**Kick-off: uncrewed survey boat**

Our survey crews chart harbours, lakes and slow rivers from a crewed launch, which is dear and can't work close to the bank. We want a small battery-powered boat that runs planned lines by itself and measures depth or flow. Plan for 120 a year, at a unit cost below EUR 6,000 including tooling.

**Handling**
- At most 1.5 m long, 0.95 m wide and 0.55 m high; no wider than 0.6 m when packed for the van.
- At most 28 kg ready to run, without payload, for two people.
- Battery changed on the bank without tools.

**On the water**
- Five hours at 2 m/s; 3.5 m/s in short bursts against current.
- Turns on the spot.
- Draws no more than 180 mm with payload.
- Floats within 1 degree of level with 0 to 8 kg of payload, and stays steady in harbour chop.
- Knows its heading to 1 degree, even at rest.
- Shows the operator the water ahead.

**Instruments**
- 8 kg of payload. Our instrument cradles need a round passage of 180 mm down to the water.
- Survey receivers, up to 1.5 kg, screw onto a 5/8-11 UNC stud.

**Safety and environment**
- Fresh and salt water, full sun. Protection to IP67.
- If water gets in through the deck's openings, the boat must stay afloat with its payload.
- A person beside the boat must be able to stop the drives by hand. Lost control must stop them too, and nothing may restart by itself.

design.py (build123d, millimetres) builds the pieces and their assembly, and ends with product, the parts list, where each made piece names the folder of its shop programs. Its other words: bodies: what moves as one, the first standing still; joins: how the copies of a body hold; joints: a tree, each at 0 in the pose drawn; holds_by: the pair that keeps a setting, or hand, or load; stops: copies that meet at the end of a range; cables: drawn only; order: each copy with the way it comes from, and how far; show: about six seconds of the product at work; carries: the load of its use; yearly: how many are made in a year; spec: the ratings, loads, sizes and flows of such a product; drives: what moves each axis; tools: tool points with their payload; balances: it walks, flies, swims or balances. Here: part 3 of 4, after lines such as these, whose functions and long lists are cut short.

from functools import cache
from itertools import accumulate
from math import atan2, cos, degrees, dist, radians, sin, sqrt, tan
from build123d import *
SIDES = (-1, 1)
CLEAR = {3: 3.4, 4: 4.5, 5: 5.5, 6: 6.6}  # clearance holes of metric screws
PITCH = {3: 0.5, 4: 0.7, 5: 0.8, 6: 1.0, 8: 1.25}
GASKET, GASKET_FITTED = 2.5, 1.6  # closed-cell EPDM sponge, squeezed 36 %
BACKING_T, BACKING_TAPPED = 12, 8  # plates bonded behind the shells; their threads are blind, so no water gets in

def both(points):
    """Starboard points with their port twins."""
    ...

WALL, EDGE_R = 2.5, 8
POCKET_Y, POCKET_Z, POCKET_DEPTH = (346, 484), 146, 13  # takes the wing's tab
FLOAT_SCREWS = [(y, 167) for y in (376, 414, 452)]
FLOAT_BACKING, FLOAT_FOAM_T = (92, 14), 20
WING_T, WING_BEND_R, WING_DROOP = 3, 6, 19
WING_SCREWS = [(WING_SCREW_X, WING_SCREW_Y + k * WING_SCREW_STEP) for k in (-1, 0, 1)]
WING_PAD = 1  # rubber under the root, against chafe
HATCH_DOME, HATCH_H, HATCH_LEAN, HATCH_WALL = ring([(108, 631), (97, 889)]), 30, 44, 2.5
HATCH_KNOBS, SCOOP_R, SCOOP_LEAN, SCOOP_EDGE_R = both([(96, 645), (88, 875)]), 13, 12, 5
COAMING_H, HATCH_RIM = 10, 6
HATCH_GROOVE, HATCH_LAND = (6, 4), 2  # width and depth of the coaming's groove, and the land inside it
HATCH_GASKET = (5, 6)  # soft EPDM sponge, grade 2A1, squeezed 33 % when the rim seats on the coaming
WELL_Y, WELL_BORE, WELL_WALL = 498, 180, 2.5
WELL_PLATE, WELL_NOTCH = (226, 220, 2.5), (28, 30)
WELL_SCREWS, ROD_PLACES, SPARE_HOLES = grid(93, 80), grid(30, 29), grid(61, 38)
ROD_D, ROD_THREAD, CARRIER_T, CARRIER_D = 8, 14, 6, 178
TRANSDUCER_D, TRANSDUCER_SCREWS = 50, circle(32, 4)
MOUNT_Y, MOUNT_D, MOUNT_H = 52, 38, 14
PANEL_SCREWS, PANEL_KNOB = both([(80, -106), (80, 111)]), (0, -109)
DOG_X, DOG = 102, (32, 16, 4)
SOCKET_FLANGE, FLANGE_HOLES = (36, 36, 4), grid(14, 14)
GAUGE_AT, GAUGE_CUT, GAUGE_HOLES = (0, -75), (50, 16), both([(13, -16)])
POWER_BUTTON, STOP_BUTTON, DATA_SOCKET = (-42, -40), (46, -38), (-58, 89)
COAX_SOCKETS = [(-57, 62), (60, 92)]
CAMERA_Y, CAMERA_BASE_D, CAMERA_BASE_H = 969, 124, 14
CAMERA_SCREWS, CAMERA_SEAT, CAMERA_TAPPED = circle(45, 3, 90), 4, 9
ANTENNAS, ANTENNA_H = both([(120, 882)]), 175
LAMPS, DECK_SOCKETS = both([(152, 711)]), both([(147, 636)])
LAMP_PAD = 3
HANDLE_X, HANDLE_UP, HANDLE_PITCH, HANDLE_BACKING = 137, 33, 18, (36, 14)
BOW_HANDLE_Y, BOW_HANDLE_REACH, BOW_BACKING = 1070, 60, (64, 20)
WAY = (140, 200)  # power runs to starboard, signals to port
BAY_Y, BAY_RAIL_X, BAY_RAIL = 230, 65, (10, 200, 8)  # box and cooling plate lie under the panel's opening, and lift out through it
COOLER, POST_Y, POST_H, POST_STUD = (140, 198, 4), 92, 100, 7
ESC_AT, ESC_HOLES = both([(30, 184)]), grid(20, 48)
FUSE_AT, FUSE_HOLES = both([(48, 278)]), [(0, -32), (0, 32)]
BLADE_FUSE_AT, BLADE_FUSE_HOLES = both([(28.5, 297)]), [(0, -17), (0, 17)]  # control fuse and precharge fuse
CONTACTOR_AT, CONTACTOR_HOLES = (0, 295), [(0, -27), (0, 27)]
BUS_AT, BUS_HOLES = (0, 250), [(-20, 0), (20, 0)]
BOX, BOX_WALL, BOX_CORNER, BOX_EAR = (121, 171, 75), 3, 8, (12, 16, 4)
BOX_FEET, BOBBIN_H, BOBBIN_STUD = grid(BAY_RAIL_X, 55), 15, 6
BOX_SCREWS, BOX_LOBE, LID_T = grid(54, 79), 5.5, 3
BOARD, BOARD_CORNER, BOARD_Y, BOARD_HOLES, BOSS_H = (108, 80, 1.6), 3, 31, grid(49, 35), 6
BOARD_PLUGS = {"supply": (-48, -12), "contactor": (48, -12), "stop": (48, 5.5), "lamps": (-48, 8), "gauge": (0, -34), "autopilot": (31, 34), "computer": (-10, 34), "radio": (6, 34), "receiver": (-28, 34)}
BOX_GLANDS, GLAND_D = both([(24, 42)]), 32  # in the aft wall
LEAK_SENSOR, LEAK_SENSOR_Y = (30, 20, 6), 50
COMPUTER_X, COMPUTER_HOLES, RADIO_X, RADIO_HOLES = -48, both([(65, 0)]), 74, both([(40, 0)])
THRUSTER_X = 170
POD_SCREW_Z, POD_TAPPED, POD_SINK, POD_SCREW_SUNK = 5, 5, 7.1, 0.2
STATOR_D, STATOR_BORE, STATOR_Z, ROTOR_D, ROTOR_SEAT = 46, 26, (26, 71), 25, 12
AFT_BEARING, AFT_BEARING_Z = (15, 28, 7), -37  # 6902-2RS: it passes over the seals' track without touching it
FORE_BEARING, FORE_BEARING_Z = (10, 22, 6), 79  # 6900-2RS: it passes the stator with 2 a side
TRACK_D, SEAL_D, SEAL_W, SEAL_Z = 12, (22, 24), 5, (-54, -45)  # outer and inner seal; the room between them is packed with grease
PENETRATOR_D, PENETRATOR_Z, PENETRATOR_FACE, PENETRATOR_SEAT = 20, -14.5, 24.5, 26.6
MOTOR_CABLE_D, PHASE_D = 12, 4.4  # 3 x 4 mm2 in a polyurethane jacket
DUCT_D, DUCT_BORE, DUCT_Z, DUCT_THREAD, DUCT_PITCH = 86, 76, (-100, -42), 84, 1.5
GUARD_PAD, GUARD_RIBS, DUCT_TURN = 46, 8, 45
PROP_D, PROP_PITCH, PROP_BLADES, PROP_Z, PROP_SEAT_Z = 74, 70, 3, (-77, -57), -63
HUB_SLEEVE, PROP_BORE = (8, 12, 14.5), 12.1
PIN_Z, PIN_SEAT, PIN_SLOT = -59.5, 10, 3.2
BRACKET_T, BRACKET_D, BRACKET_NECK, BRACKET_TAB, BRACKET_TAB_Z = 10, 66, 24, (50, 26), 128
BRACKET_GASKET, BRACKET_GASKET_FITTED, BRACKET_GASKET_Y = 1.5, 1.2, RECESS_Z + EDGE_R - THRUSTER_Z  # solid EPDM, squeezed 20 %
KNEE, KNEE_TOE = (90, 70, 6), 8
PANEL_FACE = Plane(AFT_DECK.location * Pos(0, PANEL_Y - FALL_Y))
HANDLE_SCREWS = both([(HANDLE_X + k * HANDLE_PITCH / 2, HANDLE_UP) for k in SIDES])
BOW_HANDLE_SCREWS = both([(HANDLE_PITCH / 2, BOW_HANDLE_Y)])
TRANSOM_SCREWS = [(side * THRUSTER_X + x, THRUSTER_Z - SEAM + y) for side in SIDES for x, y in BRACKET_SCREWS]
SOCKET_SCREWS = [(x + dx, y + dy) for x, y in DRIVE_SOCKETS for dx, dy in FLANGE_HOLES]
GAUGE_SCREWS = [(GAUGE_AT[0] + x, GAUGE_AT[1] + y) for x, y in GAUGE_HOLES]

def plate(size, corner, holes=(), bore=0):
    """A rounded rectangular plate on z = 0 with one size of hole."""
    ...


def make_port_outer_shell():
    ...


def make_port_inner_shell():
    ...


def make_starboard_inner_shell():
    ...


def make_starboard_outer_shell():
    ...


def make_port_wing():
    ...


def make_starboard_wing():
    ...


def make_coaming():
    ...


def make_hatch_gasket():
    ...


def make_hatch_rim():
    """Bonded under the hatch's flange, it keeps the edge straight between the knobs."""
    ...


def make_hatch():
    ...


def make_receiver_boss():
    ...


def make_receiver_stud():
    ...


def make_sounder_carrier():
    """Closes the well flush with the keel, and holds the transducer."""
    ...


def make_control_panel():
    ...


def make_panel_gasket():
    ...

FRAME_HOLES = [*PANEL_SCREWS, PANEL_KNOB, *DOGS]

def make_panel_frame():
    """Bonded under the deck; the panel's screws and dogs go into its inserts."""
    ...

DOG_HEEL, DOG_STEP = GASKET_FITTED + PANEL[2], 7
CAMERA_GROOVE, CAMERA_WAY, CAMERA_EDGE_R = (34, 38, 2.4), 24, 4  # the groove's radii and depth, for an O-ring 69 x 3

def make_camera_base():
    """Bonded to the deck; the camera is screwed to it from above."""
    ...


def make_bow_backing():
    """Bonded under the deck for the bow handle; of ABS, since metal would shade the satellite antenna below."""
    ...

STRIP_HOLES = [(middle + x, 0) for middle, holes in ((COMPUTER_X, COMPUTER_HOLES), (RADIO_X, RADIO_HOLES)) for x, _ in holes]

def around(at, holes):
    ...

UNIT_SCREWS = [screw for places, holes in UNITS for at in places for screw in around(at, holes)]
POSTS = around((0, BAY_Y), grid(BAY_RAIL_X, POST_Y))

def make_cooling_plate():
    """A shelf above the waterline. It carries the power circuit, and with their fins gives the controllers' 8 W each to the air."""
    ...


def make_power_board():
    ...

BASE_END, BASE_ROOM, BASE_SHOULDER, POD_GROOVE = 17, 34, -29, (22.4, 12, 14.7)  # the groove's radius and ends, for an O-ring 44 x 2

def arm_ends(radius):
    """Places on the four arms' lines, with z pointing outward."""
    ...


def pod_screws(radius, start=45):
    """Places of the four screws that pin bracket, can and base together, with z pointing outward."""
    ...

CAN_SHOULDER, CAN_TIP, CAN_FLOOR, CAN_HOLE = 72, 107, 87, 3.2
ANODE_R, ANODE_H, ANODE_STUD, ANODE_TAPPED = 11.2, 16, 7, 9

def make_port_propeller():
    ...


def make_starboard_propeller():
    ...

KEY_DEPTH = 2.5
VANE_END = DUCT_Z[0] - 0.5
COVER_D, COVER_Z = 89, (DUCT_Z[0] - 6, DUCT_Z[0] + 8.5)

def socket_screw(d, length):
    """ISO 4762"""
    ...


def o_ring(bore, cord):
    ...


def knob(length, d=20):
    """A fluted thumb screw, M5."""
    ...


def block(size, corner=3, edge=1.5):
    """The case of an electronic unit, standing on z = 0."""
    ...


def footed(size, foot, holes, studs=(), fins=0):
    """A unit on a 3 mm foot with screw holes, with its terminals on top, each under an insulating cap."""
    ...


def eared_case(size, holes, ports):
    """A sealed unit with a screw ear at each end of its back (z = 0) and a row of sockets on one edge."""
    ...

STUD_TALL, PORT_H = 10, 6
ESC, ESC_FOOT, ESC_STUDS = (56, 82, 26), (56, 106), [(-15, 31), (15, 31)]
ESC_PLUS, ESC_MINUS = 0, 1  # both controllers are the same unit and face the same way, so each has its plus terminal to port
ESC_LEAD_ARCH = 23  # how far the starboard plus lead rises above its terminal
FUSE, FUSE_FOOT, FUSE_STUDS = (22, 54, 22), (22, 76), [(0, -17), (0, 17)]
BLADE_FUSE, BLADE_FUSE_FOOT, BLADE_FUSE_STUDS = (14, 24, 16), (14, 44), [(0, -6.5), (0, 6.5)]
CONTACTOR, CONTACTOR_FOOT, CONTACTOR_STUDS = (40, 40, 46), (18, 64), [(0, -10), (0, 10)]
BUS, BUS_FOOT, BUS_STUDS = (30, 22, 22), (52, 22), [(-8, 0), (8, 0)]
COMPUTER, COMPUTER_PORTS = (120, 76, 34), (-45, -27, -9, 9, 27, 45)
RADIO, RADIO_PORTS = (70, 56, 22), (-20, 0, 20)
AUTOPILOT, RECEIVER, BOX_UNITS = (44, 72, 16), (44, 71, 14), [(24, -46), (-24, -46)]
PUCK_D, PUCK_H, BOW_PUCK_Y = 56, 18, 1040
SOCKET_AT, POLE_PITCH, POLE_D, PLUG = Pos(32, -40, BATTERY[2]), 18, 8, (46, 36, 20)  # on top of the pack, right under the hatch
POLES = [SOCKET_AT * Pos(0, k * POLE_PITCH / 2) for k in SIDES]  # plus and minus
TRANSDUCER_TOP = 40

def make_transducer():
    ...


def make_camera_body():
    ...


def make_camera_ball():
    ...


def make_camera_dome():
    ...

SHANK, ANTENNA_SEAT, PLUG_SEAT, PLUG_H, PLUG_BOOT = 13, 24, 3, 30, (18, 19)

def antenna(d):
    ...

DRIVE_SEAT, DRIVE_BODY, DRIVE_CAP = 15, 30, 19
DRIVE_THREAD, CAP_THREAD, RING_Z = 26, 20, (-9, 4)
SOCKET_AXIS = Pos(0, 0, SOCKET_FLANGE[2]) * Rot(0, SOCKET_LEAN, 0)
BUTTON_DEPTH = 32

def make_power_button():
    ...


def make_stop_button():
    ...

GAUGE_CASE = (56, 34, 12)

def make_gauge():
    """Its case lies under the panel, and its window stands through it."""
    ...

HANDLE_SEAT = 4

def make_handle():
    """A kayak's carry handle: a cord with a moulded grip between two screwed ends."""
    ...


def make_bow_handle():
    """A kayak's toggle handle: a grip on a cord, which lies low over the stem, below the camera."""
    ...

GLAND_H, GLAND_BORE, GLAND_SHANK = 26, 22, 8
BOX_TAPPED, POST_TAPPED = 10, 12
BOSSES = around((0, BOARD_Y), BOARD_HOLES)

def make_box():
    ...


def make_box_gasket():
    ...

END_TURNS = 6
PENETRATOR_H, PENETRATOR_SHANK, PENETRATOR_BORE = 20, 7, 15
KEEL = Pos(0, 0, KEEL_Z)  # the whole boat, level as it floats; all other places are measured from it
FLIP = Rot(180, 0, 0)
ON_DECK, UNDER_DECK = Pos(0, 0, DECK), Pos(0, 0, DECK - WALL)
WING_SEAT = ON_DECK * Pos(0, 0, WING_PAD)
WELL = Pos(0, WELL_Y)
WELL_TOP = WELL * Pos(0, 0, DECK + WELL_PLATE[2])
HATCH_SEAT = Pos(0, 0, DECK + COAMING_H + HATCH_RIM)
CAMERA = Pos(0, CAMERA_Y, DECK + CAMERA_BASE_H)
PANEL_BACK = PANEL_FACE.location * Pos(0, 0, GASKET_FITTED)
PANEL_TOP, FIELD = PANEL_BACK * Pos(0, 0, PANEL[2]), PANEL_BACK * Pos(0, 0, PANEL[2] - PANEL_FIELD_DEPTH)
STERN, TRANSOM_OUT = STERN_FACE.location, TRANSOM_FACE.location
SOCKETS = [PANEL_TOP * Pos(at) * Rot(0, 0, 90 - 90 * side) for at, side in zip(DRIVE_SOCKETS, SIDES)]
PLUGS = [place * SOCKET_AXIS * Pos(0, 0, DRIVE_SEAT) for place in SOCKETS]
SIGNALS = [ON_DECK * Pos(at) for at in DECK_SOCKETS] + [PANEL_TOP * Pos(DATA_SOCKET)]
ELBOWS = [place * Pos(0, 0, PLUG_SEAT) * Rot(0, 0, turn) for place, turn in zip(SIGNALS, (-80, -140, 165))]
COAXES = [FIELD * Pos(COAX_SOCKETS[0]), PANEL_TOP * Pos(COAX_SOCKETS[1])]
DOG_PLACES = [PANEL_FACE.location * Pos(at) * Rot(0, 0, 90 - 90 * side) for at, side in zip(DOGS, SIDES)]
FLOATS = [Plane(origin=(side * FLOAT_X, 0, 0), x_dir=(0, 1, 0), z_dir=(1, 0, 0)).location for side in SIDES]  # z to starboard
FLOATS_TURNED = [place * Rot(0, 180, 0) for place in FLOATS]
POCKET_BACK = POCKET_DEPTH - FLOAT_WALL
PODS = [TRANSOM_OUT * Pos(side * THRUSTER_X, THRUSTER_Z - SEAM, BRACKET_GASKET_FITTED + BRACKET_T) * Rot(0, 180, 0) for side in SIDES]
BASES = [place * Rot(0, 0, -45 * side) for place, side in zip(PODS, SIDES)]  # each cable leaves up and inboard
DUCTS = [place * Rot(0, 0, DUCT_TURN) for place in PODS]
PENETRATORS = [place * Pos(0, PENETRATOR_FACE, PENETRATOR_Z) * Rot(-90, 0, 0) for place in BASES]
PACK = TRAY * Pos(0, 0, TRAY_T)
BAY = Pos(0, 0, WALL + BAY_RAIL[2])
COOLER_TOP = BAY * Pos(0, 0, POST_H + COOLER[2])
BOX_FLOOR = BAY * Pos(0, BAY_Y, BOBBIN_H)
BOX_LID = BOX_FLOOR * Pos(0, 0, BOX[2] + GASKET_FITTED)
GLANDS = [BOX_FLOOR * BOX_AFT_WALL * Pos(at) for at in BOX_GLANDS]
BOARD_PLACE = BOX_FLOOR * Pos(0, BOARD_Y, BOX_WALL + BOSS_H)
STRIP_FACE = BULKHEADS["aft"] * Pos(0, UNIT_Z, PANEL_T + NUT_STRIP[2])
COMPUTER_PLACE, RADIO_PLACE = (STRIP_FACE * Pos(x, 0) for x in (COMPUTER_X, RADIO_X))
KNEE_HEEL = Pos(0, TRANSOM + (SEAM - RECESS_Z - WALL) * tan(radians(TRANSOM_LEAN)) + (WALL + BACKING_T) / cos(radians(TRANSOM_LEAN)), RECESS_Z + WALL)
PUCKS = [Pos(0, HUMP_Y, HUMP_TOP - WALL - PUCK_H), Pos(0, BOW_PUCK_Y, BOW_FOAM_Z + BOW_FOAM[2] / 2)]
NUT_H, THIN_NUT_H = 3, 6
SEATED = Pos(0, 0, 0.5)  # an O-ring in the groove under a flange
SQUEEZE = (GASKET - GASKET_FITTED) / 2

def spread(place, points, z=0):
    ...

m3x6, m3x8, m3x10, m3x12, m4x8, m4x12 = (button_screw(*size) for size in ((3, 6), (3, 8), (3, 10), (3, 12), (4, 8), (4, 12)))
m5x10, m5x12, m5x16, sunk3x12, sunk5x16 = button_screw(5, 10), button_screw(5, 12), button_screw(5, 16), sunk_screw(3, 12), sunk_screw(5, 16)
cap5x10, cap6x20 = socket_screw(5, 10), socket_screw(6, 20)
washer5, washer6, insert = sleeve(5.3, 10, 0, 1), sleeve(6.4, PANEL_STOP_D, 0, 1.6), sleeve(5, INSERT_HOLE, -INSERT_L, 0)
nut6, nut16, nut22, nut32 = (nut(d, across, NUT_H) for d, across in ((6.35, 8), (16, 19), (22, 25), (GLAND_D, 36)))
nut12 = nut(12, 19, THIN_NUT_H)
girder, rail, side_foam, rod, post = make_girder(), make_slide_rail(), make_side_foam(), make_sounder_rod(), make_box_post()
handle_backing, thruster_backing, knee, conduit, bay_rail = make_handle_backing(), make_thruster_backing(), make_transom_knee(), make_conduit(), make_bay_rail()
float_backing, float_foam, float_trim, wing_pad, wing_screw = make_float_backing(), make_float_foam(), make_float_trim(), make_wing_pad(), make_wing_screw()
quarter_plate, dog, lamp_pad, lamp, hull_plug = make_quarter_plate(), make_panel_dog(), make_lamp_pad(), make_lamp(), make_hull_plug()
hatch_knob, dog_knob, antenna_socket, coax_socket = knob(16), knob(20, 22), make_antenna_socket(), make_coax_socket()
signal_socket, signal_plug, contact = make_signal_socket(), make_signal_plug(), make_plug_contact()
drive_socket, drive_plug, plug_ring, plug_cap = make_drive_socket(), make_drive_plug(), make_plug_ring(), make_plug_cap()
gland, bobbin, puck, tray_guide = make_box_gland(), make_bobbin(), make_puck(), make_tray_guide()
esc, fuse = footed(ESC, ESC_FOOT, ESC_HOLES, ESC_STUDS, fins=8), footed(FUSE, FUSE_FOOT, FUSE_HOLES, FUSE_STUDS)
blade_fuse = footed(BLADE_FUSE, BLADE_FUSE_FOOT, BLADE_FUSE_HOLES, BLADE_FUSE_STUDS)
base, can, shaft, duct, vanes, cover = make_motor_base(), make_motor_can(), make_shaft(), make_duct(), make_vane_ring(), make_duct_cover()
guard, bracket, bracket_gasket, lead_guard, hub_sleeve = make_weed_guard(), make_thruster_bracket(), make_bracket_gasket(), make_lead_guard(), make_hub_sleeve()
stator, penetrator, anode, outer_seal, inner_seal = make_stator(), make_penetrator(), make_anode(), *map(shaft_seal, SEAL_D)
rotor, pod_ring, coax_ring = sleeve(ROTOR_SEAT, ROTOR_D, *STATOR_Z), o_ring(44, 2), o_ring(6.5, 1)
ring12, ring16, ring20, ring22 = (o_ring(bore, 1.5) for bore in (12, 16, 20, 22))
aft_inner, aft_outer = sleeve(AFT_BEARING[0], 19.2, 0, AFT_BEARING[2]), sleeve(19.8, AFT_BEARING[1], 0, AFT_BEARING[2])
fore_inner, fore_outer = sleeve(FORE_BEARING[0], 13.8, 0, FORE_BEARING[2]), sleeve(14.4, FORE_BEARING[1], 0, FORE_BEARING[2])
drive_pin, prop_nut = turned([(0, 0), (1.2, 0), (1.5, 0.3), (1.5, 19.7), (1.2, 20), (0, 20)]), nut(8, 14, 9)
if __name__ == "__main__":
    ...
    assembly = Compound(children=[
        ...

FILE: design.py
        *[place * m5x12 for place in spread(WELL_TOP, WELL_SCREWS)],  # Well screw
        *[place * rod for place in spread(WELL, ROD_PLACES, CARRIER_T)],  # Sounder rod
        *[place * m5x12 for place in spread(WELL_TOP, ROD_PLACES)],  # Rod screw
        WELL * make_sounder_carrier(),  # Sounder carrier-1
        *[place * FLIP * sunk5x16 for place in spread(WELL, ROD_PLACES)],  # Carrier screw
        WELL * Pos(0, 0, CARRIER_T) * make_transducer(),  # Transducer-1
        *[place * m3x10 for place in spread(WELL, TRANSDUCER_SCREWS, CARRIER_T + 4)],  # Transducer screw
        WELL_TOP * Pos(0, MOUNT_Y) * make_receiver_boss(),  # Receiver boss-1
        WELL_TOP * Pos(0, MOUNT_Y) * make_receiver_stud(),  # Receiver stud-1
        WELL_TOP * Pos(0, MOUNT_Y, -WELL_PLATE[2]) * FLIP * socket_screw(8, 16),  # Stud screw-1

        ON_DECK * make_coaming(),  # Coaming-1
        *[place * insert for place in spread(ON_DECK, HATCH_KNOBS, COAMING_H)],  # Hatch insert
        ON_DECK * Pos(0, 0, COAMING_H - (HATCH_GROOVE[1] + HATCH_GASKET[1]) / 2) * make_hatch_gasket(),  # Hatch gasket-1
        HATCH_SEAT * Pos(0, 0, -HATCH_RIM) * make_hatch_rim(),  # Hatch rim-1

        HATCH_SEAT * make_hatch(),  # Hatch-1
        *[place * hatch_knob for place in spread(HATCH_SEAT, HATCH_KNOBS, HATCH_WALL)],  # Hatch knob

        ON_DECK * Pos(0, CAMERA_Y) * make_camera_base(),  # Camera base-1
        CAMERA * Pos(0, 0, -CAMERA_GROOVE[2] / 2) * o_ring(69, 3),  # Camera seal-1
        CAMERA * make_camera_body(),  # Camera body-1
        CAMERA * make_camera_ball(),  # Camera ball-1
        CAMERA * make_camera_dome(),  # Camera dome-1
        *[place * m4x12 for place in spread(CAMERA, CAMERA_SCREWS, CAMERA_SEAT)],  # Camera screw
        *[place * antenna_socket for place in spread(ON_DECK, ANTENNAS)],  # Antenna socket
        ON_DECK * Pos(*ANTENNAS[0], ANTENNA_SEAT) * antenna(16),  # Cellular antenna-1
        ON_DECK * Pos(*ANTENNAS[1], ANTENNA_SEAT) * antenna(19),  # Radio antenna-1
        *[place * lamp_pad for place in spread(ON_DECK, LAMPS)],  # Lamp pad
        *[place * SEATED * ring12 for place in spread(ON_DECK, LAMPS, LAMP_PAD)],  # Lamp seal
        ON_DECK * Pos(*LAMPS[0], LAMP_PAD) * lamp,  # Port lamp-1
        ON_DECK * Pos(*LAMPS[1], LAMP_PAD) * lamp,  # Starboard lamp-1
        *[place * nut12 for place in spread(UNDER_DECK, LAMPS, -THIN_NUT_H)],  # Lamp nut
        *[place * signal_socket for place in SIGNALS],  # Signal socket
        *[place * SEATED * ring16 for place in spread(ON_DECK, ANTENNAS) + SIGNALS],  # Socket seal
        *[place * signal_plug for place in ELBOWS],  # Signal plug
        *[place * nut16 for place in spread(UNDER_DECK, ANTENNAS + DECK_SOCKETS, -NUT_H) + spread(PANEL_BACK, [DATA_SOCKET], -NUT_H)],  # Socket nut
        *[place * puck for place in PUCKS],  # Satellite antenna
        STERN * make_handle(),  # Handle-1
        *[place * handle_backing for place in spread(STERN, both([(HANDLE_X, HANDLE_UP)]), -WALL - BACKING_T)],  # Handle backing
        UNDER_DECK * Pos(0, BOW_HANDLE_Y, -BACKING_T) * make_bow_backing(),  # Bow backing-1
        *[place * insert for place in spread(UNDER_DECK, BOW_HANDLE_SCREWS)],  # Bow insert
        ON_DECK * Pos(0, BOW_HANDLE_Y) * make_bow_handle(),  # Bow handle-1
        *[place * m5x12 for place in spread(STERN, HANDLE_SCREWS, HANDLE_SEAT) + spread(ON_DECK, BOW_HANDLE_SCREWS, HANDLE_SEAT)],  # Handle screw

        PANEL_FACE.location * Pos(0, 0, -WALL - BACKING_T) * make_panel_frame(),  # Panel frame-1
        *[place * insert for place in spread(PANEL_FACE.location, FRAME_HOLES, -WALL)],  # Panel insert
        PANEL_FACE.location * Pos(0, 0, -SQUEEZE) * make_panel_gasket(),  # Panel gasket-1
        *[place * washer6 for place in spread(PANEL_FACE.location, PANEL_SCREWS)],  # Panel washer
        PANEL_BACK * make_control_panel(),  # Control panel-1
        *[place * m5x16 for place in spread(PANEL_TOP, PANEL_SCREWS)],  # Panel screw
        PANEL_TOP * Pos(PANEL_KNOB) * knob(16),  # Panel knob-1
        *[place * dog for place in DOG_PLACES],  # Panel dog
        *[place * Pos(0, 0, DOG_HEEL + DOG[2]) * dog_knob for place in DOG_PLACES],  # Dog knob
        *[place * drive_socket for place in SOCKETS],  # Drive socket
        *[place * m3x8 for place in spread(PANEL_TOP, SOCKET_SCREWS, SOCKET_FLANGE[2])],  # Socket screw
        *[place * drive_plug for place in PLUGS],  # Drive plug
        *[place * plug_ring for place in PLUGS],  # Plug ring
        *[place * Pos(0, 0, DRIVE_BODY) * plug_cap for place in PLUGS],  # Plug cap
        FIELD * Pos(POWER_BUTTON) * make_power_button(),  # Power button-1
        FIELD * Pos(STOP_BUTTON) * make_stop_button(),  # Stop button-1
        *[place * SEATED * ring22 for place in SOCKETS + spread(FIELD, [POWER_BUTTON, STOP_BUTTON])],  # Panel seal
        *[place * nut22 for place in spread(PANEL_BACK, [POWER_BUTTON, STOP_BUTTON], -NUT_H)],  # Panel nut
        *[place * coax_socket for place in COAXES],  # Coax socket
        *[place * Pos(0, 0, 0.4) * coax_ring for place in COAXES],  # Coax seal
        *[place * nut6 for place in spread(PANEL_BACK, COAX_SOCKETS, -NUT_H)],  # Coax nut
        PANEL_BACK * Pos(GAUGE_AT) * make_gauge(),  # Battery gauge-1
        *[place * m3x8 for place in spread(PANEL_TOP, GAUGE_SCREWS)],  # Gauge screw

        *[Pos(side * BAY_RAIL_X, BAY_Y, WALL) * bay_rail for side in SIDES],  # Bay rail
        *[place * post for place in spread(BAY, POSTS)],  # Box post
        COOLER_TOP * Pos(0, 0, -COOLER[2]) * make_cooling_plate(),  # Cooling plate-1
        *[place * m5x12 for place in spread(COOLER_TOP, POSTS)],  # Post screw
        *[place * esc for place in spread(COOLER_TOP, ESC_AT)],  # Speed controller
        *[place * fuse for place in spread(COOLER_TOP, FUSE_AT)],  # Drive fuse
        COOLER_TOP * Pos(BLADE_FUSE_AT[0]) * blade_fuse,  # Control fuse-1
        COOLER_TOP * Pos(BLADE_FUSE_AT[1]) * blade_fuse,  # Precharge fuse-1
        COOLER_TOP * Pos(CONTACTOR_AT) * footed(CONTACTOR, CONTACTOR_FOOT, CONTACTOR_HOLES, CONTACTOR_STUDS),  # Contactor-1
        COOLER_TOP * Pos(BUS_AT) * footed(BUS, BUS_FOOT, BUS_HOLES, BUS_STUDS),  # Minus bus-1
        *[place * m4x8 for place in spread(COOLER_TOP, UNIT_SCREWS, 3)],  # Unit screw
        *[place * bobbin for place in spread(BOX_FLOOR, BOX_FEET, -BOBBIN_H)],  # Rubber mount
        BOX_FLOOR * make_box(),  # Electronics box-1
        *[place * m4x8 for place in spread(BOX_FLOOR, BOX_FEET, BOX_EAR[2])],  # Box screw
        BOARD_PLACE * make_power_board(),  # Power board-1
        *[place * m3x6 for place in spread(BOARD_PLACE, BOARD_HOLES, BOARD[2])],  # Board screw
        BOX_FLOOR * Pos(*BOX_UNITS[0], BOX_WALL) * block(AUTOPILOT),  # Autopilot-1
        BOX_FLOOR * Pos(*BOX_UNITS[1], BOX_WALL) * block(RECEIVER),  # Satellite receiver-1
        BOX_LID * Pos(0, 0, SQUEEZE - GASKET) * make_box_gasket(),  # Box gasket-1
        BOX_LID * plate((*BOX[:2], LID_T), BOX_CORNER, BOX_SCREWS, CLEAR[4]),  # Box lid-1
        *[place * m4x12 for place in spread(BOX_LID, BOX_SCREWS, LID_T)],  # Lid screw
        *[place * gland for place in GLANDS],  # Box gland
        *[place * Pos(0, 0, -BOX_WALL - NUT_H) * nut32 for place in GLANDS],  # Gland nut
        COMPUTER_PLACE * eared_case(COMPUTER, COMPUTER_HOLES, COMPUTER_PORTS),  # Computer-1
        RADIO_PLACE * eared_case(RADIO, RADIO_HOLES, RADIO_PORTS),  # Radio-1
        *[place * m4x8 for place in spread(STRIP_FACE, STRIP_HOLES, 3)],  # Bulkhead screw

        *[ON_DECK * Pos(0, 0, WING_PAD / 2) * Rot(0, 90 - 90 * side, 0) * Pos(0, 0, -WING_PAD / 2) * wing_pad for side in SIDES],  # Wing pad
        WING_SEAT * make_port_wing(),  # Port wing-1
        WING_SEAT * make_starboard_wing(),  # Starboard wing-1
        *[place * wing_screw for place in spread(WING_SEAT, both(WING_SCREWS), WING_T)],  # Wing screw
        FLOATS_TURNED[0] * make_port_outer_shell(),  # Port outer shell-1
        FLOATS[0] * make_port_inner_shell(),  # Port inner shell-1
        FLOATS_TURNED[1] * make_starboard_inner_shell(),  # Starboard inner shell-1
        FLOATS[1] * make_starboard_outer_shell(),  # Starboard outer shell-1
        *[place * float_trim for place in FLOATS],  # Float trim
        *[place * Pos(*FLOAT_SCREWS[1], side * (BACKING_T - POCKET_BACK)) * Rot(90 + 90 * side, 0, 0) * float_backing for place, side in zip(FLOATS, SIDES)],  # Float backing
        *[place * Pos(0, 0, side * (FLOAT_FOAM_T / 2 - POCKET_BACK) - FLOAT_FOAM_T / 2) * float_foam for place, side in zip(FLOATS, SIDES)],  # Float foam
        *[place * Pos(*at, -side * (POCKET_DEPTH + WING_T)) * Rot(90 + 90 * side, 0, 0) * m5x10 for place, side in zip(FLOATS, SIDES) for at in FLOAT_SCREWS],  # Float screw

        *[place * base for place in BASES],  # Motor base
        *[place * can for place in PODS],  # Motor can
        *[place * Pos(0, 0, sum(POD_GROOVE[1:]) / 2) * pod_ring for place in PODS],  # Pod seal
        *[place * stator for place in PODS],  # Stator
        *[place * rotor for place in PODS],  # Rotor
        *[place * shaft for place in PODS],  # Shaft
        *[place * Pos(0, 0, AFT_BEARING_Z) * aft_inner for place in PODS],  # Bearing inner
        *[place * Pos(0, 0, AFT_BEARING_Z) * aft_outer for place in PODS],  # Bearing outer
        *[place * Pos(0, 0, FORE_BEARING_Z) * fore_inner for place in PODS],  # Fore bearing inner
        *[place * Pos(0, 0, FORE_BEARING_Z) * fore_outer for place in PODS],  # Fore bearing outer
        *[place * Pos(0, 0, SEAL_Z[0]) * outer_seal for place in PODS],  # Shaft seal
        *[place * Pos(0, 0, SEAL_Z[1]) * inner_seal for place in PODS],  # Inner shaft seal
        *[place * lead_guard for place in PODS],  # Lead guard
        *[place * Pos(0, 0, CAN_TIP) * anode for place in PODS],  # Anode
        *[place * penetrator for place in PENETRATORS],  # Penetrator
        *[place * SEATED * ring20 for place in PENETRATORS],  # Penetrator seal
        *[place * Pos(-10, 0, PIN_Z) * Rot(0, 90, 0) * drive_pin for place in PODS],  # Drive pin
        PODS[0] * make_port_propeller(),  # Port propeller-1
        PODS[1] * make_starboard_propeller(),  # Starboard propeller-1
        *[place * Pos(0, 0, PROP_SEAT_Z - HUB_SLEEVE[2]) * hub_sleeve for place in PODS],  # Hub sleeve
        *[place * Pos(0, 0, PROP_SEAT_Z - HUB_SLEEVE[2]) * FLIP * prop_nut for place in PODS],  # Propeller nut
        *[place * duct for place in DUCTS],  # Duct
        *[place * vanes for place in DUCTS],  # Vane ring
        *[place * cover for place in DUCTS],  # Duct cover
        *[place * guard for place in DUCTS],  # Weed guard
        *[place * end * m3x12 for place in DUCTS for end in arm_ends(GUARD_PAD)],  # Arm screw
        *[place * bracket for place in PODS],  # Thruster bracket
        *[place * at * sunk3x12 for place in PODS for at in pod_screws(BRACKET_D / 2 - POD_SCREW_SUNK)],  # Pod screw
        *[place * thruster_backing for place in spread(TRANSOM_OUT, both([(THRUSTER_X, TRANSOM_SCREWS[0][1])]), -WALL - BACKING_T)],  # Thruster backing
        *[KNEE_HEEL * Pos(side * THRUSTER_X - KNEE[2] / 2, 0) * Plane.YZ.location * knee for side in SIDES],  # Transom knee
        *[place * Pos(0, 0, BRACKET_T - (BRACKET_GASKET - BRACKET_GASKET_FITTED) / 2) * bracket_gasket for place in PODS],  # Bracket gasket
        *[place * cap6x20 for place in spread(TRANSOM_OUT, TRANSOM_SCREWS, BRACKET_GASKET_FITTED + BRACKET_T)],  # Bracket screw
    ])
    assembly.move(KEEL)

# ---------------------------------------------------------------- the product
YELLOW, WHITE_PAINT, TEAL = "#f9c513 plastic", "#f4f5f7 paint", "#17909c plastic"
ABS_GREY, FOAM, EPDM = ("ABS", "light grey plastic"), ("foam", "#d8dcc8 plastic"), ("rubber EPDM", "black rubber")
SPONGE = ("foam", "black rubber")  # closed-cell EPDM
BARE_6061, BLACK_6061 = ("aluminium 6061-T6", "anodised aluminium"), ("aluminium 6061-T6", "#1a1b1e anodised")
WING_SHEET, STAINLESS = ("aluminium 5052-H32", "#f9c513 paint"), ("stainless steel 316", "stainless steel")
ACETAL, NYLON = ("acetal (POM)", "black plastic"), ("PA12", "black plastic")
MADE = {
    "Hull": ("ASA", "black plastic"), "Deck": ("ASA", YELLOW), "Quarter plate": ("ASA", "#dfe3ee plastic"),
    "Aft bulkhead": ABS_GREY, "Mid bulkhead": ABS_GREY, "Bow bulkhead": ABS_GREY, "Girder": ABS_GREY, "Floor": ABS_GREY,
    "Side foam": FOAM, "Bow foam": FOAM, "Float foam": FOAM,
    "Slide rail": BARE_6061, "Battery tray": ("aluminium 5052-H32", "aluminium"),
    "Well tube": ABS_GREY, "Well foot": ABS_GREY, "Deck frame": ABS_GREY, "Nut strip": BARE_6061,
    "Well plate": ("aluminium 5052-H32", WHITE_PAINT), "Sounder rod": BARE_6061, "Sounder carrier": ACETAL,
    "Receiver boss": ACETAL, "Receiver stud": STAINLESS,
    "Coaming": ("ASA", "black plastic"), "Hatch gasket": SPONGE, "Hatch": ("ASA", "#f4f5f3 plastic"),
    "Camera base": ("ASA", "black plastic"), "Lamp pad": ("ASA", "black plastic"), "Handle backing": BARE_6061,
    "Bow backing": ABS_GREY, "Panel frame": ABS_GREY, "Panel gasket": SPONGE, "Control panel": ("aluminium 6061-T6", WHITE_PAINT), "Panel dog": BLACK_6061,
    "Cooling plate": BARE_6061, "Bay rail": BARE_6061, "Conduit": ABS_GREY, "Transom knee": ABS_GREY, "Hatch rim": ("ASA", "#f4f5f3 plastic"),
    "Power board": ("FR4", "green plastic"),
    "Port wing": WING_SHEET, "Starboard wing": WING_SHEET, "Wing pad": EPDM,
    "Port outer shell": ("ASA", YELLOW), "Port inner shell": ("ASA", YELLOW), "Starboard inner shell": ("ASA", YELLOW), "Starboard outer shell": ("ASA", YELLOW),
    "Float backing": BARE_6061,
    "Motor base": BLACK_6061, "Motor can": BLACK_6061, "Shaft": ("stainless steel 316", "chrome"), "Port propeller": NYLON, "Starboard propeller": NYLON,
    "Duct": BARE_6061, "Vane ring": NYLON, "Duct cover": ("acetal (POM)", "#d5d8dc plastic"), "Weed guard": NYLON, "Thruster bracket": BLACK_6061, "Thruster backing": BARE_6061,
    "Lead guard": NYLON, "Hub sleeve": STAINLESS, "Bracket gasket": EPDM, "Tray guide": ABS_GREY,
}


def thread(male, d, pitch, z0, z1, place=Location()):
    return {"male": male, "d": d, "pitch": pitch, "from": list((place * Pos(0, 0, z0)).position), "to": list((place * Pos(0, 0, z1)).position)}


def bought(name, finish, grams, *threads, material=None):
    return {"bought": name, "finish": finish, "grams": grams, "threads": list(threads)} | ({"material": material} if material else {})


def standard(name):
    """Screws, washers and pins are A4 stainless; each screw that goes into metal is set with a sealing medium threadlocker."""
    return {"bought": name, "material": "stainless steel 316", "finish": "stainless steel"}


def panel_nut(d, pitch, grams):
    return bought(f"panel nut M{d}x{pitch}", "nickel", grams, thread(False, d, pitch, 0, NUT_H))


def thumb_screw(length, finish):
    return bought(f"fluted thumb screw M5x{length}, stainless shank", finish, 7, thread(True, 5, PITCH[5], 0, -length))


CAMERA_UNIT, PACK_PLUG = "dome camera 12 V 4 W with pan motor, IP67", "right-angle battery plug, two 8 mm contacts, polarised, 120 A continuous"
DRIVE_PLUG, BOX_UNIT = "cable plug 3 pins 60 A with coupling ring, for cable 10 to 13, keyed, IP68", "polycarbonate box 171 x 121 x 80 with ears and brass inserts, IP67"
BALL_BEARINGS = "ball bearing 6902-2RS, 15 x 28 x 7, stainless steel", "ball bearing 6900-2RS, 10 x 22 x 6, stainless steel"
BREATHER = bought("membrane breather M12x1.5", "black plastic", 5, thread(True, 12, 1.5, 0, -10))
THIN_NUT = bought("thin nut DIN 439 M12x1.5, A4", "stainless steel", 9, thread(False, 12, 1.5, 0, THIN_NUT_H))
BOUGHT = {
    "Fender": bought("U-channel fender strip, cut to length", "#22252c rubber", 620, material="rubber EPDM"),
    "Float trim": bought("U-channel edge trim, cut to length", "#1c1d22 rubber", 100, material="rubber EPDM"),
    "Grommet": bought("grommet 32 x 26", "black rubber", 4, material="rubber EPDM"),
    "Breather": BREATHER, "Bay breather": BREATHER,
    "Leak sensor": bought("bilge water sensor 5 V, potted", "#2a2c30 plastic", 8),
    "Drain plug": bought("drain plug M12x1.5", "stainless steel", 18, thread(True, 12, 1.5, 0, -10)),
    "Transom nut": THIN_NUT, "Bay nut": THIN_NUT, "Lamp nut": THIN_NUT, "Socket nut": panel_nut(16, 1, 3), "Panel nut": panel_nut(22, 1, 4), "Gland nut": panel_nut(GLAND_D, 1.5, 5),
    "Coax nut": bought("SMA panel nut 1/4-36", "gold", 0.5, thread(False, 6.35, 0.7, 0, NUT_H)),
    "Battery": bought("lithium-ion battery 8S9P 28.8 V 45 Ah 120 A, sealed, with handle, 100 A fuse at its terminal, protection board, thermistor and CAN", "#23407a plastic", 6100),
    "Battery strap": bought("webbing strap 25 mm with cam buckle", "black fabric", 45, material="fabric") | {"flexible": True},
    "Battery plug": bought(PACK_PLUG, "#e8b616 plastic", 30), "Plug contact": bought(PACK_PLUG, "gold", 14),
    "Transducer": bought("echo sounder 200 kHz 12 V 10 W, IP68", "black plastic", 240),
    "Hatch knob": thumb_screw(16, "black plastic"), "Panel knob": thumb_screw(16, "black plastic"), "Dog knob": thumb_screw(20, "stainless steel"),
    "Wing screw": bought("knurled thumb screw M5x12, A4", "stainless steel", 12, thread(True, 5, PITCH[5], 0, -12), material="stainless steel 316"),
    "Camera body": bought(CAMERA_UNIT, "white plastic", 260),
    "Camera ball": bought(CAMERA_UNIT, "black plastic", 90), "Camera dome": bought(CAMERA_UNIT, "clear", 20),
    "Antenna socket": bought("N bulkhead socket 50 ohm", "brass", 45, thread(True, 16, 1, 0, -SHANK), thread(True, 16, 1.06, ANTENNA_SEAT, ANTENNA_SEAT + 11)),
    "Cellular antenna": bought("glass-fibre whip antenna 4G, N plug", "#26282a plastic", 70, thread(False, 16, 1.06, 0, 12)),
    "Radio antenna": bought("glass-fibre whip antenna 2.4 GHz, N plug", "#26282a plastic", 85, thread(False, 16, 1.06, 0, 12)),
    "Port lamp": bought("LED navigation lamp red 12 V 1 W, IP67", "#d8244c plastic", 22, thread(True, 12, 1.5, 0, -SHANK - LAMP_PAD)),
    "Starboard lamp": bought("LED navigation lamp green 12 V 1 W, IP67", "#12a880 plastic", 22, thread(True, 12, 1.5, 0, -SHANK - LAMP_PAD)),
    "Signal socket": bought("panel socket 6 pins 5 A and 2 coax contacts, keyed, IP68", "black plastic", 12, thread(True, 16, 1, 0, -SHANK), thread(True, 18, 1, PLUG_SEAT, 11)),
    "Signal plug": bought("cable plug 6 pins 5 A and 2 coax contacts, keyed, IP68", "black plastic", 16, thread(False, 18, 1, 0, 9)),
    "Coax socket": bought("SMA bulkhead socket, and its plug", "stainless steel", 6, thread(True, 6.35, 0.7, 0, -9)),
    "Drive socket": bought("angled flange socket 3 pins 60 A, keyed, IP68", "black plastic", 35, thread(True, DRIVE_THREAD, 1.5, DRIVE_SEAT + RING_Z[0], DRIVE_SEAT, SOCKET_AXIS)),
    "Drive plug": bought(DRIVE_PLUG, "black plastic", 36, thread(True, CAP_THREAD, 1.5, DRIVE_BODY, DRIVE_BODY + 8)),
    "Plug ring": bought(DRIVE_PLUG, TEAL, 4, thread(False, DRIVE_THREAD, 1.5, RING_Z[0], 0)),
    "Plug cap": bought("gland cap M20 of the 60 A cable plug", TEAL, 6, thread(False, CAP_THREAD, 1.5, 0, 9)),
    "Power button": bought("latching push switch 22 mm 48 V 5 A, IP67", "white plastic", 30, thread(True, 22, 1, 0, -SHANK)),
    "Stop button": bought("mushroom stop switch 22 mm, latching, normally closed, 48 V 5 A, IP67", "#3a1416 plastic", 40, thread(True, 22, 1, 0, -SHANK)),
    "Battery gauge": bought("battery gauge display 12 V 0.2 W, potted", "#15161f plastic", 25, *[thread(False, 3, PITCH[3], 0, -6, Pos(at)) for at in GAUGE_HOLES]),
    "Satellite antenna": bought("active GNSS antenna 5 V, L1 and L2", "white plastic", 70),
    "Handle": bought("kayak carry handle with screwed ends", "#1b1c20 plastic", 70),
    "Bow handle": bought("kayak toggle handle with screwed base", "#1b1c20 plastic", 50),
    "Speed controller": bought("reversible brushless speed controller 34 V 60 A, potted, finned for air cooling", "#b8281e paint", 180),
    "Drive fuse": bought("MIDI fuse 50 A 58 V in covered holder", "black plastic", 50),
    "Control fuse": bought("blade fuse 5 A 58 V in covered holder", "black plastic", 15), "Precharge fuse": bought("blade fuse 1 A 58 V in covered holder", "black plastic", 15),
    "Contactor": bought("sealed contactor 135 A with terminal caps, coil 12 V 4 W", "#e6e2d6 plastic", 190),
    "Minus bus": bought("covered bus bar terminal block 150 A", "black plastic", 50),
    "Rubber mount": bought("rubber bobbin mount 15 x 15 M4", "black rubber", 8, thread(True, 4, PITCH[4], 0, -BOBBIN_STUD), thread(False, 4, PITCH[4], BOBBIN_H, BOBBIN_H - 6)),
    "Box post": bought("aluminium hexagon standoff M5x100, male and female", "aluminium", 15, thread(True, 5, PITCH[5], 0, -POST_STUD), thread(False, 5, PITCH[5], POST_H, POST_H - POST_TAPPED)),
    "Electronics box": bought(BOX_UNIT, "light grey plastic", 245, *[thread(False, 3, PITCH[3], BOX_WALL + BOSS_H, BOX_WALL, Pos(at)) for at in BOSSES],
                              *[thread(False, 4, PITCH[4], BOX[2], BOX[2] - BOX_TAPPED, Pos(at)) for at in BOX_SCREWS], material="PC"),
    "Box lid": bought("lid of the polycarbonate box", "light grey plastic", 75, material="PC"), "Box gasket": bought("foam seal of the polycarbonate box", "black rubber", 2, material="foam"),
    "Autopilot": bought("autopilot module with inertial unit 5 V 2.5 W, on foam tape", "#2a2c30 plastic", 60),
    "Satellite receiver": bought("dual-antenna RTK receiver module 5 V 2 W, on foam tape", "aluminium", 50),
    "Box gland": bought("cable gland M32x1.5 with eight-hole insert", "grey plastic", 28, thread(True, GLAND_D, 1.5, 0, -GLAND_SHANK)),
    "Computer": bought("Linux computer with 4G modem 12 V 8 W, IP67 metal case", "#33363b paint", 340),
    "Radio": bought("data radio 2.4 GHz 12 V 3 W, IP67 metal case", "#33363b paint", 120),
    "Stator": bought("frameless brushless motor 46 x 45, 28.8 V 850 W 7000 rpm", "copper", 390),
    "Rotor": bought("frameless brushless motor 46 x 45, 28.8 V 850 W 7000 rpm", "steel", 125),
    "Bearing inner": bought(BALL_BEARINGS[0], "stainless steel", 6), "Bearing outer": bought(BALL_BEARINGS[0], "stainless steel", 10),
    "Fore bearing inner": bought(BALL_BEARINGS[1], "stainless steel", 3), "Fore bearing outer": bought(BALL_BEARINGS[1], "stainless steel", 6),
    "Shaft seal": bought("radial shaft seal 12x22x5, stainless spring", "black rubber", 3, material="rubber NBR"),
    "Inner shaft seal": bought("radial shaft seal 12x24x5, stainless spring", "black rubber", 3, material="rubber NBR"),
    "Penetrator": bought("potted cable penetrator M20x1.5", "#1a1b1e anodised", 16, thread(True, PENETRATOR_D, 1.5, 0, -PENETRATOR_SHANK)),
    "Anode": bought("zinc nose anode with M5 stud", "zinc", 26, thread(True, 5, PITCH[5], 0, -ANODE_STUD), material="zinc"),
    "Propeller nut": bought("self-locking propeller nut M8, 14 across flats", "stainless steel", 8, thread(False, 8, PITCH[8], 0, 9), material="stainless steel 316"),
    "Pod seal": {"bought": "ORING 44x2"}, "Camera seal": {"bought": "ORING 69x3"}, "Coax seal": {"bought": "ORING 6.5x1"},
    "Transom seal": {"bought": "ORING 12x1.5"}, "Bay seal": {"bought": "ORING 12x1.5"}, "Lamp seal": {"bought": "ORING 12x1.5"},
    "Penetrator seal": {"bought": "ORING 20x1.5"}, "Socket seal": {"bought": "ORING 16x1.5"}, "Panel seal": {"bought": "ORING 22x1.5"},
    "Deck insert": {"bought": "INSERT M5x8"}, "Bow insert": {"bought": "INSERT M5x8"}, "Hatch insert": {"bought": "INSERT M5x8"}, "Panel insert": {"bought": "INSERT M5x8"},
    "Drive pin": standard("ISO2338 3x20"),
    "Tray washer": standard("ISO7089 M5"), "Panel washer": standard("ISO7089 M6"),
    "Pod screw": standard("ISO10642 M3x12"), "Tray screw": standard("ISO4762 M5x10"), "Carrier screw": standard("ISO10642 M5x16"),
    "Post screw": standard("ISO7380 M5x12"), "Bracket screw": standard("ISO4762 M6x20"), "Stud screw": standard("ISO4762 M8x16"),
    "Board screw": standard("ISO7380 M3x6"), "Arm screw": standard("ISO7380 M3x12"), "Socket screw": standard("ISO7380 M3x8"), "Gauge screw": standard("ISO7380 M3x8"),
    "Unit screw": standard("ISO7380 M4x8"), "Box screw": standard("ISO7380 M4x8"), "Bulkhead screw": standard("ISO7380 M4x8"),
    "Transducer screw": standard("ISO7380 M3x10"), "Lid screw": standard("ISO7380 M4x12"), "Camera screw": standard("ISO7380 M4x12"),
    "Rod screw": standard("ISO7380 M5x12"), "Float screw": standard("ISO7380 M5x10"),
    "Well screw": standard("ISO7380 M5x12"), "Panel screw": standard("ISO7380 M5x16"), "Handle screw": standard("ISO7380 M5x12"),
}
PLANNED_THREADS = {
    "Duct": [thread(True, DUCT_THREAD, DUCT_PITCH, DUCT_Z[0] + KEY_DEPTH, DUCT_Z[0] + 6.5)], "Duct cover": [thread(False, DUCT_THREAD, DUCT_PITCH, COVER_Z[1], VANE_END + 2.5)],
}
PIECES = {name: {"folder": name.lower().replace(" ", "_"), "material": material, "finish": finish} | ({"threads": PLANNED_THREADS[name]} if name in PLANNED_THREADS else {}) for name, (material, finish) in MADE.items()} | BOUGHT


def n(piece, *numbers):
    """Copies of a piece by number."""
    return [f"{piece}-{k}" for k in numbers]


def upto(piece, count):
    return n(piece, *range(1, count + 1))


def spot(place, x=0, y=0, z=0):
    return (place * Pos(x, y, z)).position


def way(place, x=0, y=0, z=1):
    return list(spot(place, x, y, z) - place.position)

def lead(d, finish, *corners, bend=0, start="hull"):
    """A cable along straight runs between corners, which it rounds."""
    points = [spot(KEEL, *c) for c in corners]
    runs = [b - a for a, b in zip(points, points[1:])]
    through = [[start, list(points[0]), list(runs[0].normalized())]]
    for k, (before, after) in enumerate(zip(runs, runs[1:])):
        room = min(before.length * (0.49 if k else 0.95), after.length * (0.49 if k < len(runs) - 2 else 0.95))
        reach = min(max(bend, 3.4 * d) * tan(radians(before.get_angle(after)) / 2) + 1, room)
        through += [["hull", list(points[k + 1] + run.normalized() * reach * sign), list(run.normalized())] for run, sign in ((before, -1), (after, 1))]
    return {"d": d, "finish": finish, "through": [*through, ["hull", list(points[-1]), list(runs[-1].normalized())]]}


def stud(at, size, studs, k, dx=0, dy=0, dz=STUD_TALL / 2):
    """A point on a terminal of one of the units on the cooling plate."""
    x, y = around(at, [studs[k]])[0]
    return spot(COOLER_TOP, x + dx, y + dy, size[2] + dz)


def out_of_box(start, gland, k, height, y=None):
    """From a plug in the box through hole k of a gland, up in its own lane beside the cooling plate, and forward to y."""
    hole, lane_x, lane_y = spot(GLANDS[gland] * Rot(0, 0, 45 * k + 11), 8), SIDES[gland] * (80 + 4 * k), 104 - 4 * k
    corners = [start, (start.X, start.Y, hole.Z), (hole.X, hole.Y + 24, hole.Z), (hole.X, lane_y, hole.Z), (lane_x, lane_y, hole.Z), (lane_x, lane_y, height)]
    return corners + [(lane_x, y, height)] * bool(y)


def on_board(name, dy=0):
    return spot(BOARD_PLACE, BOARD_PLUGS[name][0], BOARD_PLUGS[name][1] + dy, BOARD[2])


def on_unit(k, x, y):
    return spot(BOX_FLOOR, BOX_UNITS[k][0] + x, BOX_UNITS[k][1] + y, BOX_WALL + (AUTOPILOT, RECEIVER)[k][2])


def down_to(point, height):
    """The last two corners of a cable that meets its socket upright."""
    return [(point.X, point.Y, height), point]


def up_from(point, height):
    return down_to(point, height)[::-1]


def service_loop(start, end, height, *corners):
    """A lead to the control panel, with a level loop of slack: the panel lifts far enough for a hand to reach its plugs"""
    return [*up_from(start, height), *[(*at, height) for at in corners], *down_to(end, height)]


RED, BLACK, GREY, BLUE = "red rubber", "black rubber", "grey rubber", "blue rubber"
AT_COMPUTER = [spot(COMPUTER_PLACE, x, COMPUTER[1] / 2 + PORT_H, COMPUTER[2] / 2) for x in COMPUTER_PORTS]
AT_RADIO = [spot(RADIO_PLACE, x, RADIO[1] / 2 + PORT_H, RADIO[2] / 2) for x in RADIO_PORTS]
AT_PACK = [spot(PACK * pole, PLUG[0] / 2, 0, PLUG[2] / 2) for pole in POLES]
AT_POWER = [spot(FIELD * Pos(POWER_BUTTON), dx, 0, -BUTTON_DEPTH) for dx in (-5, 5)]
AT_BOOT = [spot(place, PLUG_BOOT[0], 0, PLUG_BOOT[1]) for place in ELBOWS]
AT_LAMP = [spot(ON_DECK, *at, -SHANK) for at in LAMPS]
SMALL_FUSE, CHARGE_FUSE = (dict(at=at, size=BLADE_FUSE, studs=BLADE_FUSE_STUDS) for at in BLADE_FUSE_AT)
DRIVE_FUSES = [dict(at=at, size=FUSE, studs=FUSE_STUDS) for at in FUSE_AT]
RELAY, MINUS = dict(at=CONTACTOR_AT, size=CONTACTOR, studs=CONTACTOR_STUDS), dict(at=BUS_AT, size=BUS, studs=BUS_STUDS)


def pack_cable(k, height):
    """From the battery's plug through a hanging loop, which is the slack for the trim, into the starboard conduit."""
    start = AT_PACK[k]
    return [start, (81, start.Y, start.Z), (81, start.Y, 110), (WAY[0], start.Y, 110), (WAY[0], start.Y, height)]


def phase_lead(place, k, colour):
    """Out of the penetrator sideways, then round the lead guard to the winding. It is drawn taut through the penetrator's hole as the can goes on, and potted there: no slack is left in the pod."""
    bend, r, z = 3.05 * PHASE_D, (BASE_ROOM - PHASE_D) / 2 - 0.2, PENETRATOR_Z + (1 - k) * PHASE_D
    y, sweep, rise = sqrt(r * (r + 2 * bend)), radians(190 + 45 * k), STATOR_Z[0] - END_TURNS - z
    path = [((0, PENETRATOR_FACE + 4, z), (0, -1, 0)), ((0, y, z), (0, -1, 0))]
    for t in (j / 6 for j in range(7)):
        angle = atan2(y, bend) - sweep * t
        path.append(((r * cos(angle), r * sin(angle), z + rise * t * t), Vector(r * sweep * sin(angle), -r * sweep * cos(angle), 2 * rise * t).normalized()))
    return {"d": PHASE_D, "finish": colour, "through": [["hull", list(spot(KEEL * place, *at)), way(place, *heading)] for at, heading in path]}


def controller_leads(k, side):
    """Plus from the fuse and minus from the bus bar. To port they run side by side; to starboard plus arches over minus."""
    fuse, bus = DRIVE_FUSES[k] | {"k": 0}, MINUS | {"k": k}
    plus, minus = (dict(at=ESC_AT[k], size=ESC, studs=ESC_STUDS, k=pole) for pole in (ESC_PLUS, ESC_MINUS))
    if side < 0:
        return [lead(6, RED, stud(**fuse, dy=-5), stud(**plus, dy=5)), lead(6, BLACK, stud(**bus, dy=-5), stud(**minus, dy=5))]
    start, end = stud(**fuse, dz=STUD_TALL), stud(**plus, dz=STUD_TALL)
    height = end.Z + ESC_LEAD_ARCH
    return [lead(6, RED, *up_from(start, height), *down_to(end, height)), lead(6, BLACK, stud(**bus, dx=4, dy=-3), stud(**minus, dx=-4, dy=3))]


def drive_cables(k, side):
    """Contactor, fuse, speed controller, drive socket, thruster, and the controller's throttle lead."""
    fuse = DRIVE_FUSES[k]
    feed, phases = stud(**RELAY, k=0, dx=5 * side), spot(COOLER_TOP, ESC_AT[k][0], ESC_AT[k][1] - ESC[1] / 2, 10)
    throttle = spot(COOLER_TOP, ESC_AT[k][0] + side * ESC[0] / 2, ESC_AT[k][1], 14)
    return [
        lead(6, RED, feed, *down_to(stud(**fuse, k=1, dz=STUD_TALL), feed.Z)),
        *controller_leads(k, side),
        lead(10, BLACK, phases, (phases.X, 62, phases.Z), (40 * side, 62, 187), *down_to(spot(SOCKETS[k], z=-SHANK), 187)),  # its loop lets the panel lift off
        lead(MOTOR_CABLE_D, BLACK, spot(PLUGS[k], z=DRIVE_BODY + DRIVE_CAP), spot(PLUGS[k], z=DRIVE_BODY + DRIVE_CAP + 48), (124 * side, 45, 305), (141 * side, -30, 215), (136 * side, -28, 155),
             spot(PENETRATORS[k], z=PENETRATOR_H + 28), spot(PENETRATORS[k], z=4), bend=90),
        *[phase_lead(BASES[k], j, colour) for j, colour in enumerate((RED, BLACK, BLUE))],
        lead(3, GREY, *out_of_box(on_unit(0, 12 * side, 18), k, 7 - k, throttle.Z, throttle.Y), throttle),
    ]


# Supply rails
#   28.8 V, 73 A rated, 101 A peak   battery with its own protection and the 100 A main fuse at its terminal > 120 A plug > contactor > a 50 A fuse and a 60 A speed controller a side > drive socket
#                  > three phases to each stator (850 W at the shaft and 83 % efficiency: 35 A a side, 49 A at the peak torque; the controllers sense the rotor by its back voltage).
#                  16 mm2 to contactor and bus bar, 6 mm2 to the controllers, 3 x 4 mm2 to the stators.
#   28.8 V, 3 A    contactor's battery terminal > control fuse 5 A > power button > power board (own fuse).
#   28.8 V, 0.4 A  power board > precharge fuse 1 A > controllers: switched on for one second only, when the drives are armed.
#   12 V, 3 A      power board > computer (which feeds the camera with its pan motor, and the sounder), radio, lamps, gauge and the contactor's coil.
#   5 V, 1.5 A     power board > autopilot (throttle leads to both controllers, and the leak sensor) and satellite receiver (both antennas by coax).
#   Stop: the stop button lies in series with the contactor's coil. It also clears the power board's latch, as does the watchdog when the autopilot's pulses end; that cuts coil and precharge, and tells
#   the autopilot. Releasing the button starts nothing: the operator must arm again, with the throttles at neutral, and the contactor closes only onto a charged bus.
CABLES = [
    lead(8, RED, *pack_cable(0, WAY[1] - 5), (WAY[0], 305, WAY[1] - 5), (70, 305, WAY[1] - 5), stud(**RELAY, k=1, dx=30), stud(**RELAY, k=1, dx=5), start="battery"),
    lead(8, BLACK, *pack_cable(1, WAY[1] + 5), (WAY[0], BUS_AT[1], WAY[1] + 5), *down_to(stud(**MINUS, k=1, dz=STUD_TALL), WAY[1] + 5), start="battery"),
    *[cable for k, side in enumerate(SIDES) for cable in drive_cables(k, side)],
    lead(3, RED, stud(**RELAY, k=1, dx=-5), *down_to(stud(**SMALL_FUSE, k=1, dz=STUD_TALL), stud(**RELAY, k=1).Z)),
    lead(3, RED, stud(**SMALL_FUSE, k=0, dy=-5), *service_loop(stud(**SMALL_FUSE, k=0, dy=-22), AT_POWER[0], 180, (-88, 268), (-88, 190))),
    lead(3, RED, *out_of_box(on_board("supply", -4), 0, 0, 180), *down_to(AT_POWER[1], 180)),
    lead(3, BLACK, *out_of_box(on_board("supply", 4), 0, 1, 160, BUS_AT[1]), *down_to(stud(**MINUS, k=0, dz=STUD_TALL), 160)),
    lead(3, GREY, *out_of_box(on_board("stop"), 1, 0, 178), *down_to(spot(FIELD, *STOP_BUTTON, -BUTTON_DEPTH), 178)),
    lead(3, GREY, *out_of_box(on_board("gauge"), 1, 1, 170), *down_to(spot(PANEL_BACK, *GAUGE_AT, -GAUGE_CASE[2]), 170)),
    lead(3, GREY, *out_of_box(on_board("contactor", 2.5), 1, 2, 155, 335), (0, 335, 155), (0, CONTACTOR_AT[1] + CONTACTOR[1] / 2, 155)),
    lead(2, RED, *out_of_box(on_board("contactor", -5), 1, 3, stud(**CHARGE_FUSE, k=1).Z, 326), stud(**CHARGE_FUSE, k=1, dy=22.5), stud(**CHARGE_FUSE, k=1, dy=5)),
    lead(2, RED, stud(**CHARGE_FUSE, k=0, dx=5), stud(**DRIVE_FUSES[1], k=1, dx=-5)),
    lead(3, RED, *out_of_box(on_board("computer"), 0, 4, 188, 300), *down_to(AT_COMPUTER[3], 188)),
    lead(3, RED, *out_of_box(on_board("radio"), 1, 4, 184), *down_to(AT_RADIO[2], 184)),
    *[lead(2, colour, *out_of_box(on_board("lamps", s), 0, k, 195 + s), (-146, 330, 195 + s), (-146, 650, 195 + s), *down_to(AT_LAMP[0] + (-2, -s, 0), 195 + s)) for k, s, colour in ((2, -1.2, RED), (3, 1.2, BLACK))],
    *[lead(2, colour, *up_from(AT_LAMP[0] + (2, s, 0), 210 + s), (-110, 690, 220 + s), (-95, 630, 229 + s), (95, 630, 229 + s), (110, 690, 220 + s), *down_to(AT_LAMP[1] + (0, s, 0), 210 + s)) for s, colour in ((-1.2, RED), (1.2, BLACK))],
    lead(4, GREY, *up_from(on_board("autopilot"), 84), *down_to(on_unit(0, 6, 30), 84)),
    lead(3, RED, *up_from(on_board("receiver"), 84), *down_to(on_unit(1, -6, 30), 84)),
    lead(3, GREY, *up_from(on_unit(0, -12, 30), 90), *down_to(on_unit(1, 12, 30), 90)),
    lead(3, BLUE, *out_of_box(on_unit(0, -4, 24), 1, 5, 188, 325), *down_to(AT_COMPUTER[4], 188)),
    lead(3, GREY, *out_of_box(on_unit(0, 4, 18), 1, 7, 0)[:3], *down_to(spot(Pos(0, LEAK_SENSOR_Y, WALL), 8, 0, LEAK_SENSOR[2]), 55)),
    lead(3, BLACK, *out_of_box(on_unit(1, 6, 20), 0, 6, 204, 125), (0, 125, 204), (0, 100, 213), spot(PUCKS[0], 0, PUCK_D / 2, 5)),
    lead(3, BLACK, *out_of_box(on_unit(1, -12, 20), 0, 5, 200), (-140, 330, 200), (-140, 760, 200), (-94, 890, 212), (-94, 960, 212), (0, 985, 180), spot(PUCKS[1], 0, -PUCK_D / 2, 7)),
    lead(3, BLUE, *up_from(AT_COMPUTER[5], 196), *down_to(AT_RADIO[0], 196)),
    lead(4, BLUE, *service_loop(spot(SIGNALS[2], z=-SHANK), AT_COMPUTER[1], 208, (-78, 260), (-112, 272))),
    lead(2.5, BLACK, *service_loop(spot(COAXES[0], z=-9), AT_COMPUTER[2], 200, (-57, 250), (-30, 250))),
    lead(2.5, BLACK, *service_loop(spot(COAXES[1], z=-9), AT_RADIO[1], 208, (60, 270), (88, 270))),
    lead(3, GREY, *up_from(spot(SIGNALS[1], z=-SHANK), 215), (100, 622, 219), (-105, 626, 219), (-135, 632, 206), (-135, 365, 206), *down_to(AT_COMPUTER[0], 206)),
    lead(4, BLUE, *up_from(spot(CAMERA, z=-CAMERA_BASE_H), 212), (-83, 958, 212), (-83, 908, 212), (-125, 780, 208), *down_to(spot(SIGNALS[0], 0, 3, -SHANK), 208)),
    lead(2.5, BLACK, *up_from(spot(ON_DECK, *ANTENNAS[0], -SHANK), 205), (-168, 720, 205), *down_to(spot(SIGNALS[0], -4, -1, -SHANK), 208)),
    lead(2.5, BLACK, *up_from(spot(ON_DECK, *ANTENNAS[1], -SHANK), 212), (106, 700, 231), (106, 660, 231), (106, 622, 224), (-100, 621, 224), *down_to(spot(SIGNALS[0], 4, -2, -SHANK), 213)),
    # on deck
    lead(5, BLACK, spot(WELL, z=CARRIER_T + TRANSDUCER_TOP), (0, WELL_Y, 120), (0, WELL_Y + 85, 190), (0, WELL_Y + 85, 282), (55, 598, 304), (105, 606, 292), spot(ELBOWS[1], 38, 0, PLUG_BOOT[1]), AT_BOOT[1], bend=40),
    lead(5, BLACK, AT_BOOT[0], (-141, 585, 260), (-170, 465, 251), (-164, 400, 250), (-122, 345, 252), spot(ELBOWS[2], 40, 0, PLUG_BOOT[1]), AT_BOOT[2], bend=120),
    lead(2.5, GREY, AT_BOOT[0] + (-3.5, 0, -2), (-147, 575, 254), (-196, 392, 261), (-156, 330, 256), (-100, 302, 250), spot(COAXES[0], -4, 0, 9), bend=80),
    lead(2, GREY, AT_BOOT[0] + (3.5, 0, -2), (-134, 600, 256), (-60, 524, 251), (35, 392, 249), (60, 355, 253), spot(COAXES[1], 0, 4, 9), bend=200),
]

UP, DOWN, AFT, FORE = [0, 0, 1], [0, 0, -1], [0, -1, 0], [0, 1, 0]
AHEAD, ASTERN = way(PODS[0]), way(PODS[0], z=-1)  # along the thrusters
OFF_PANEL, UNDER_PANEL = way(PANEL_TOP), way(PANEL_TOP, z=-1)
HANDS, PLUG_COPIES = ("Port", "Starboard"), ["Battery plug-1", *upto("Plug contact", 2)]


def put(copies, side=None, travel=30):
    copies = [copies] if isinstance(copies, str) else copies
    return {"put": copies} | ({"from": side, "travel": travel} if side else {})


def laid(copy, how):
    return {"put": [copy], "in_place": how}


def group(name, *steps):
    return {"group": name, "steps": list(steps)}
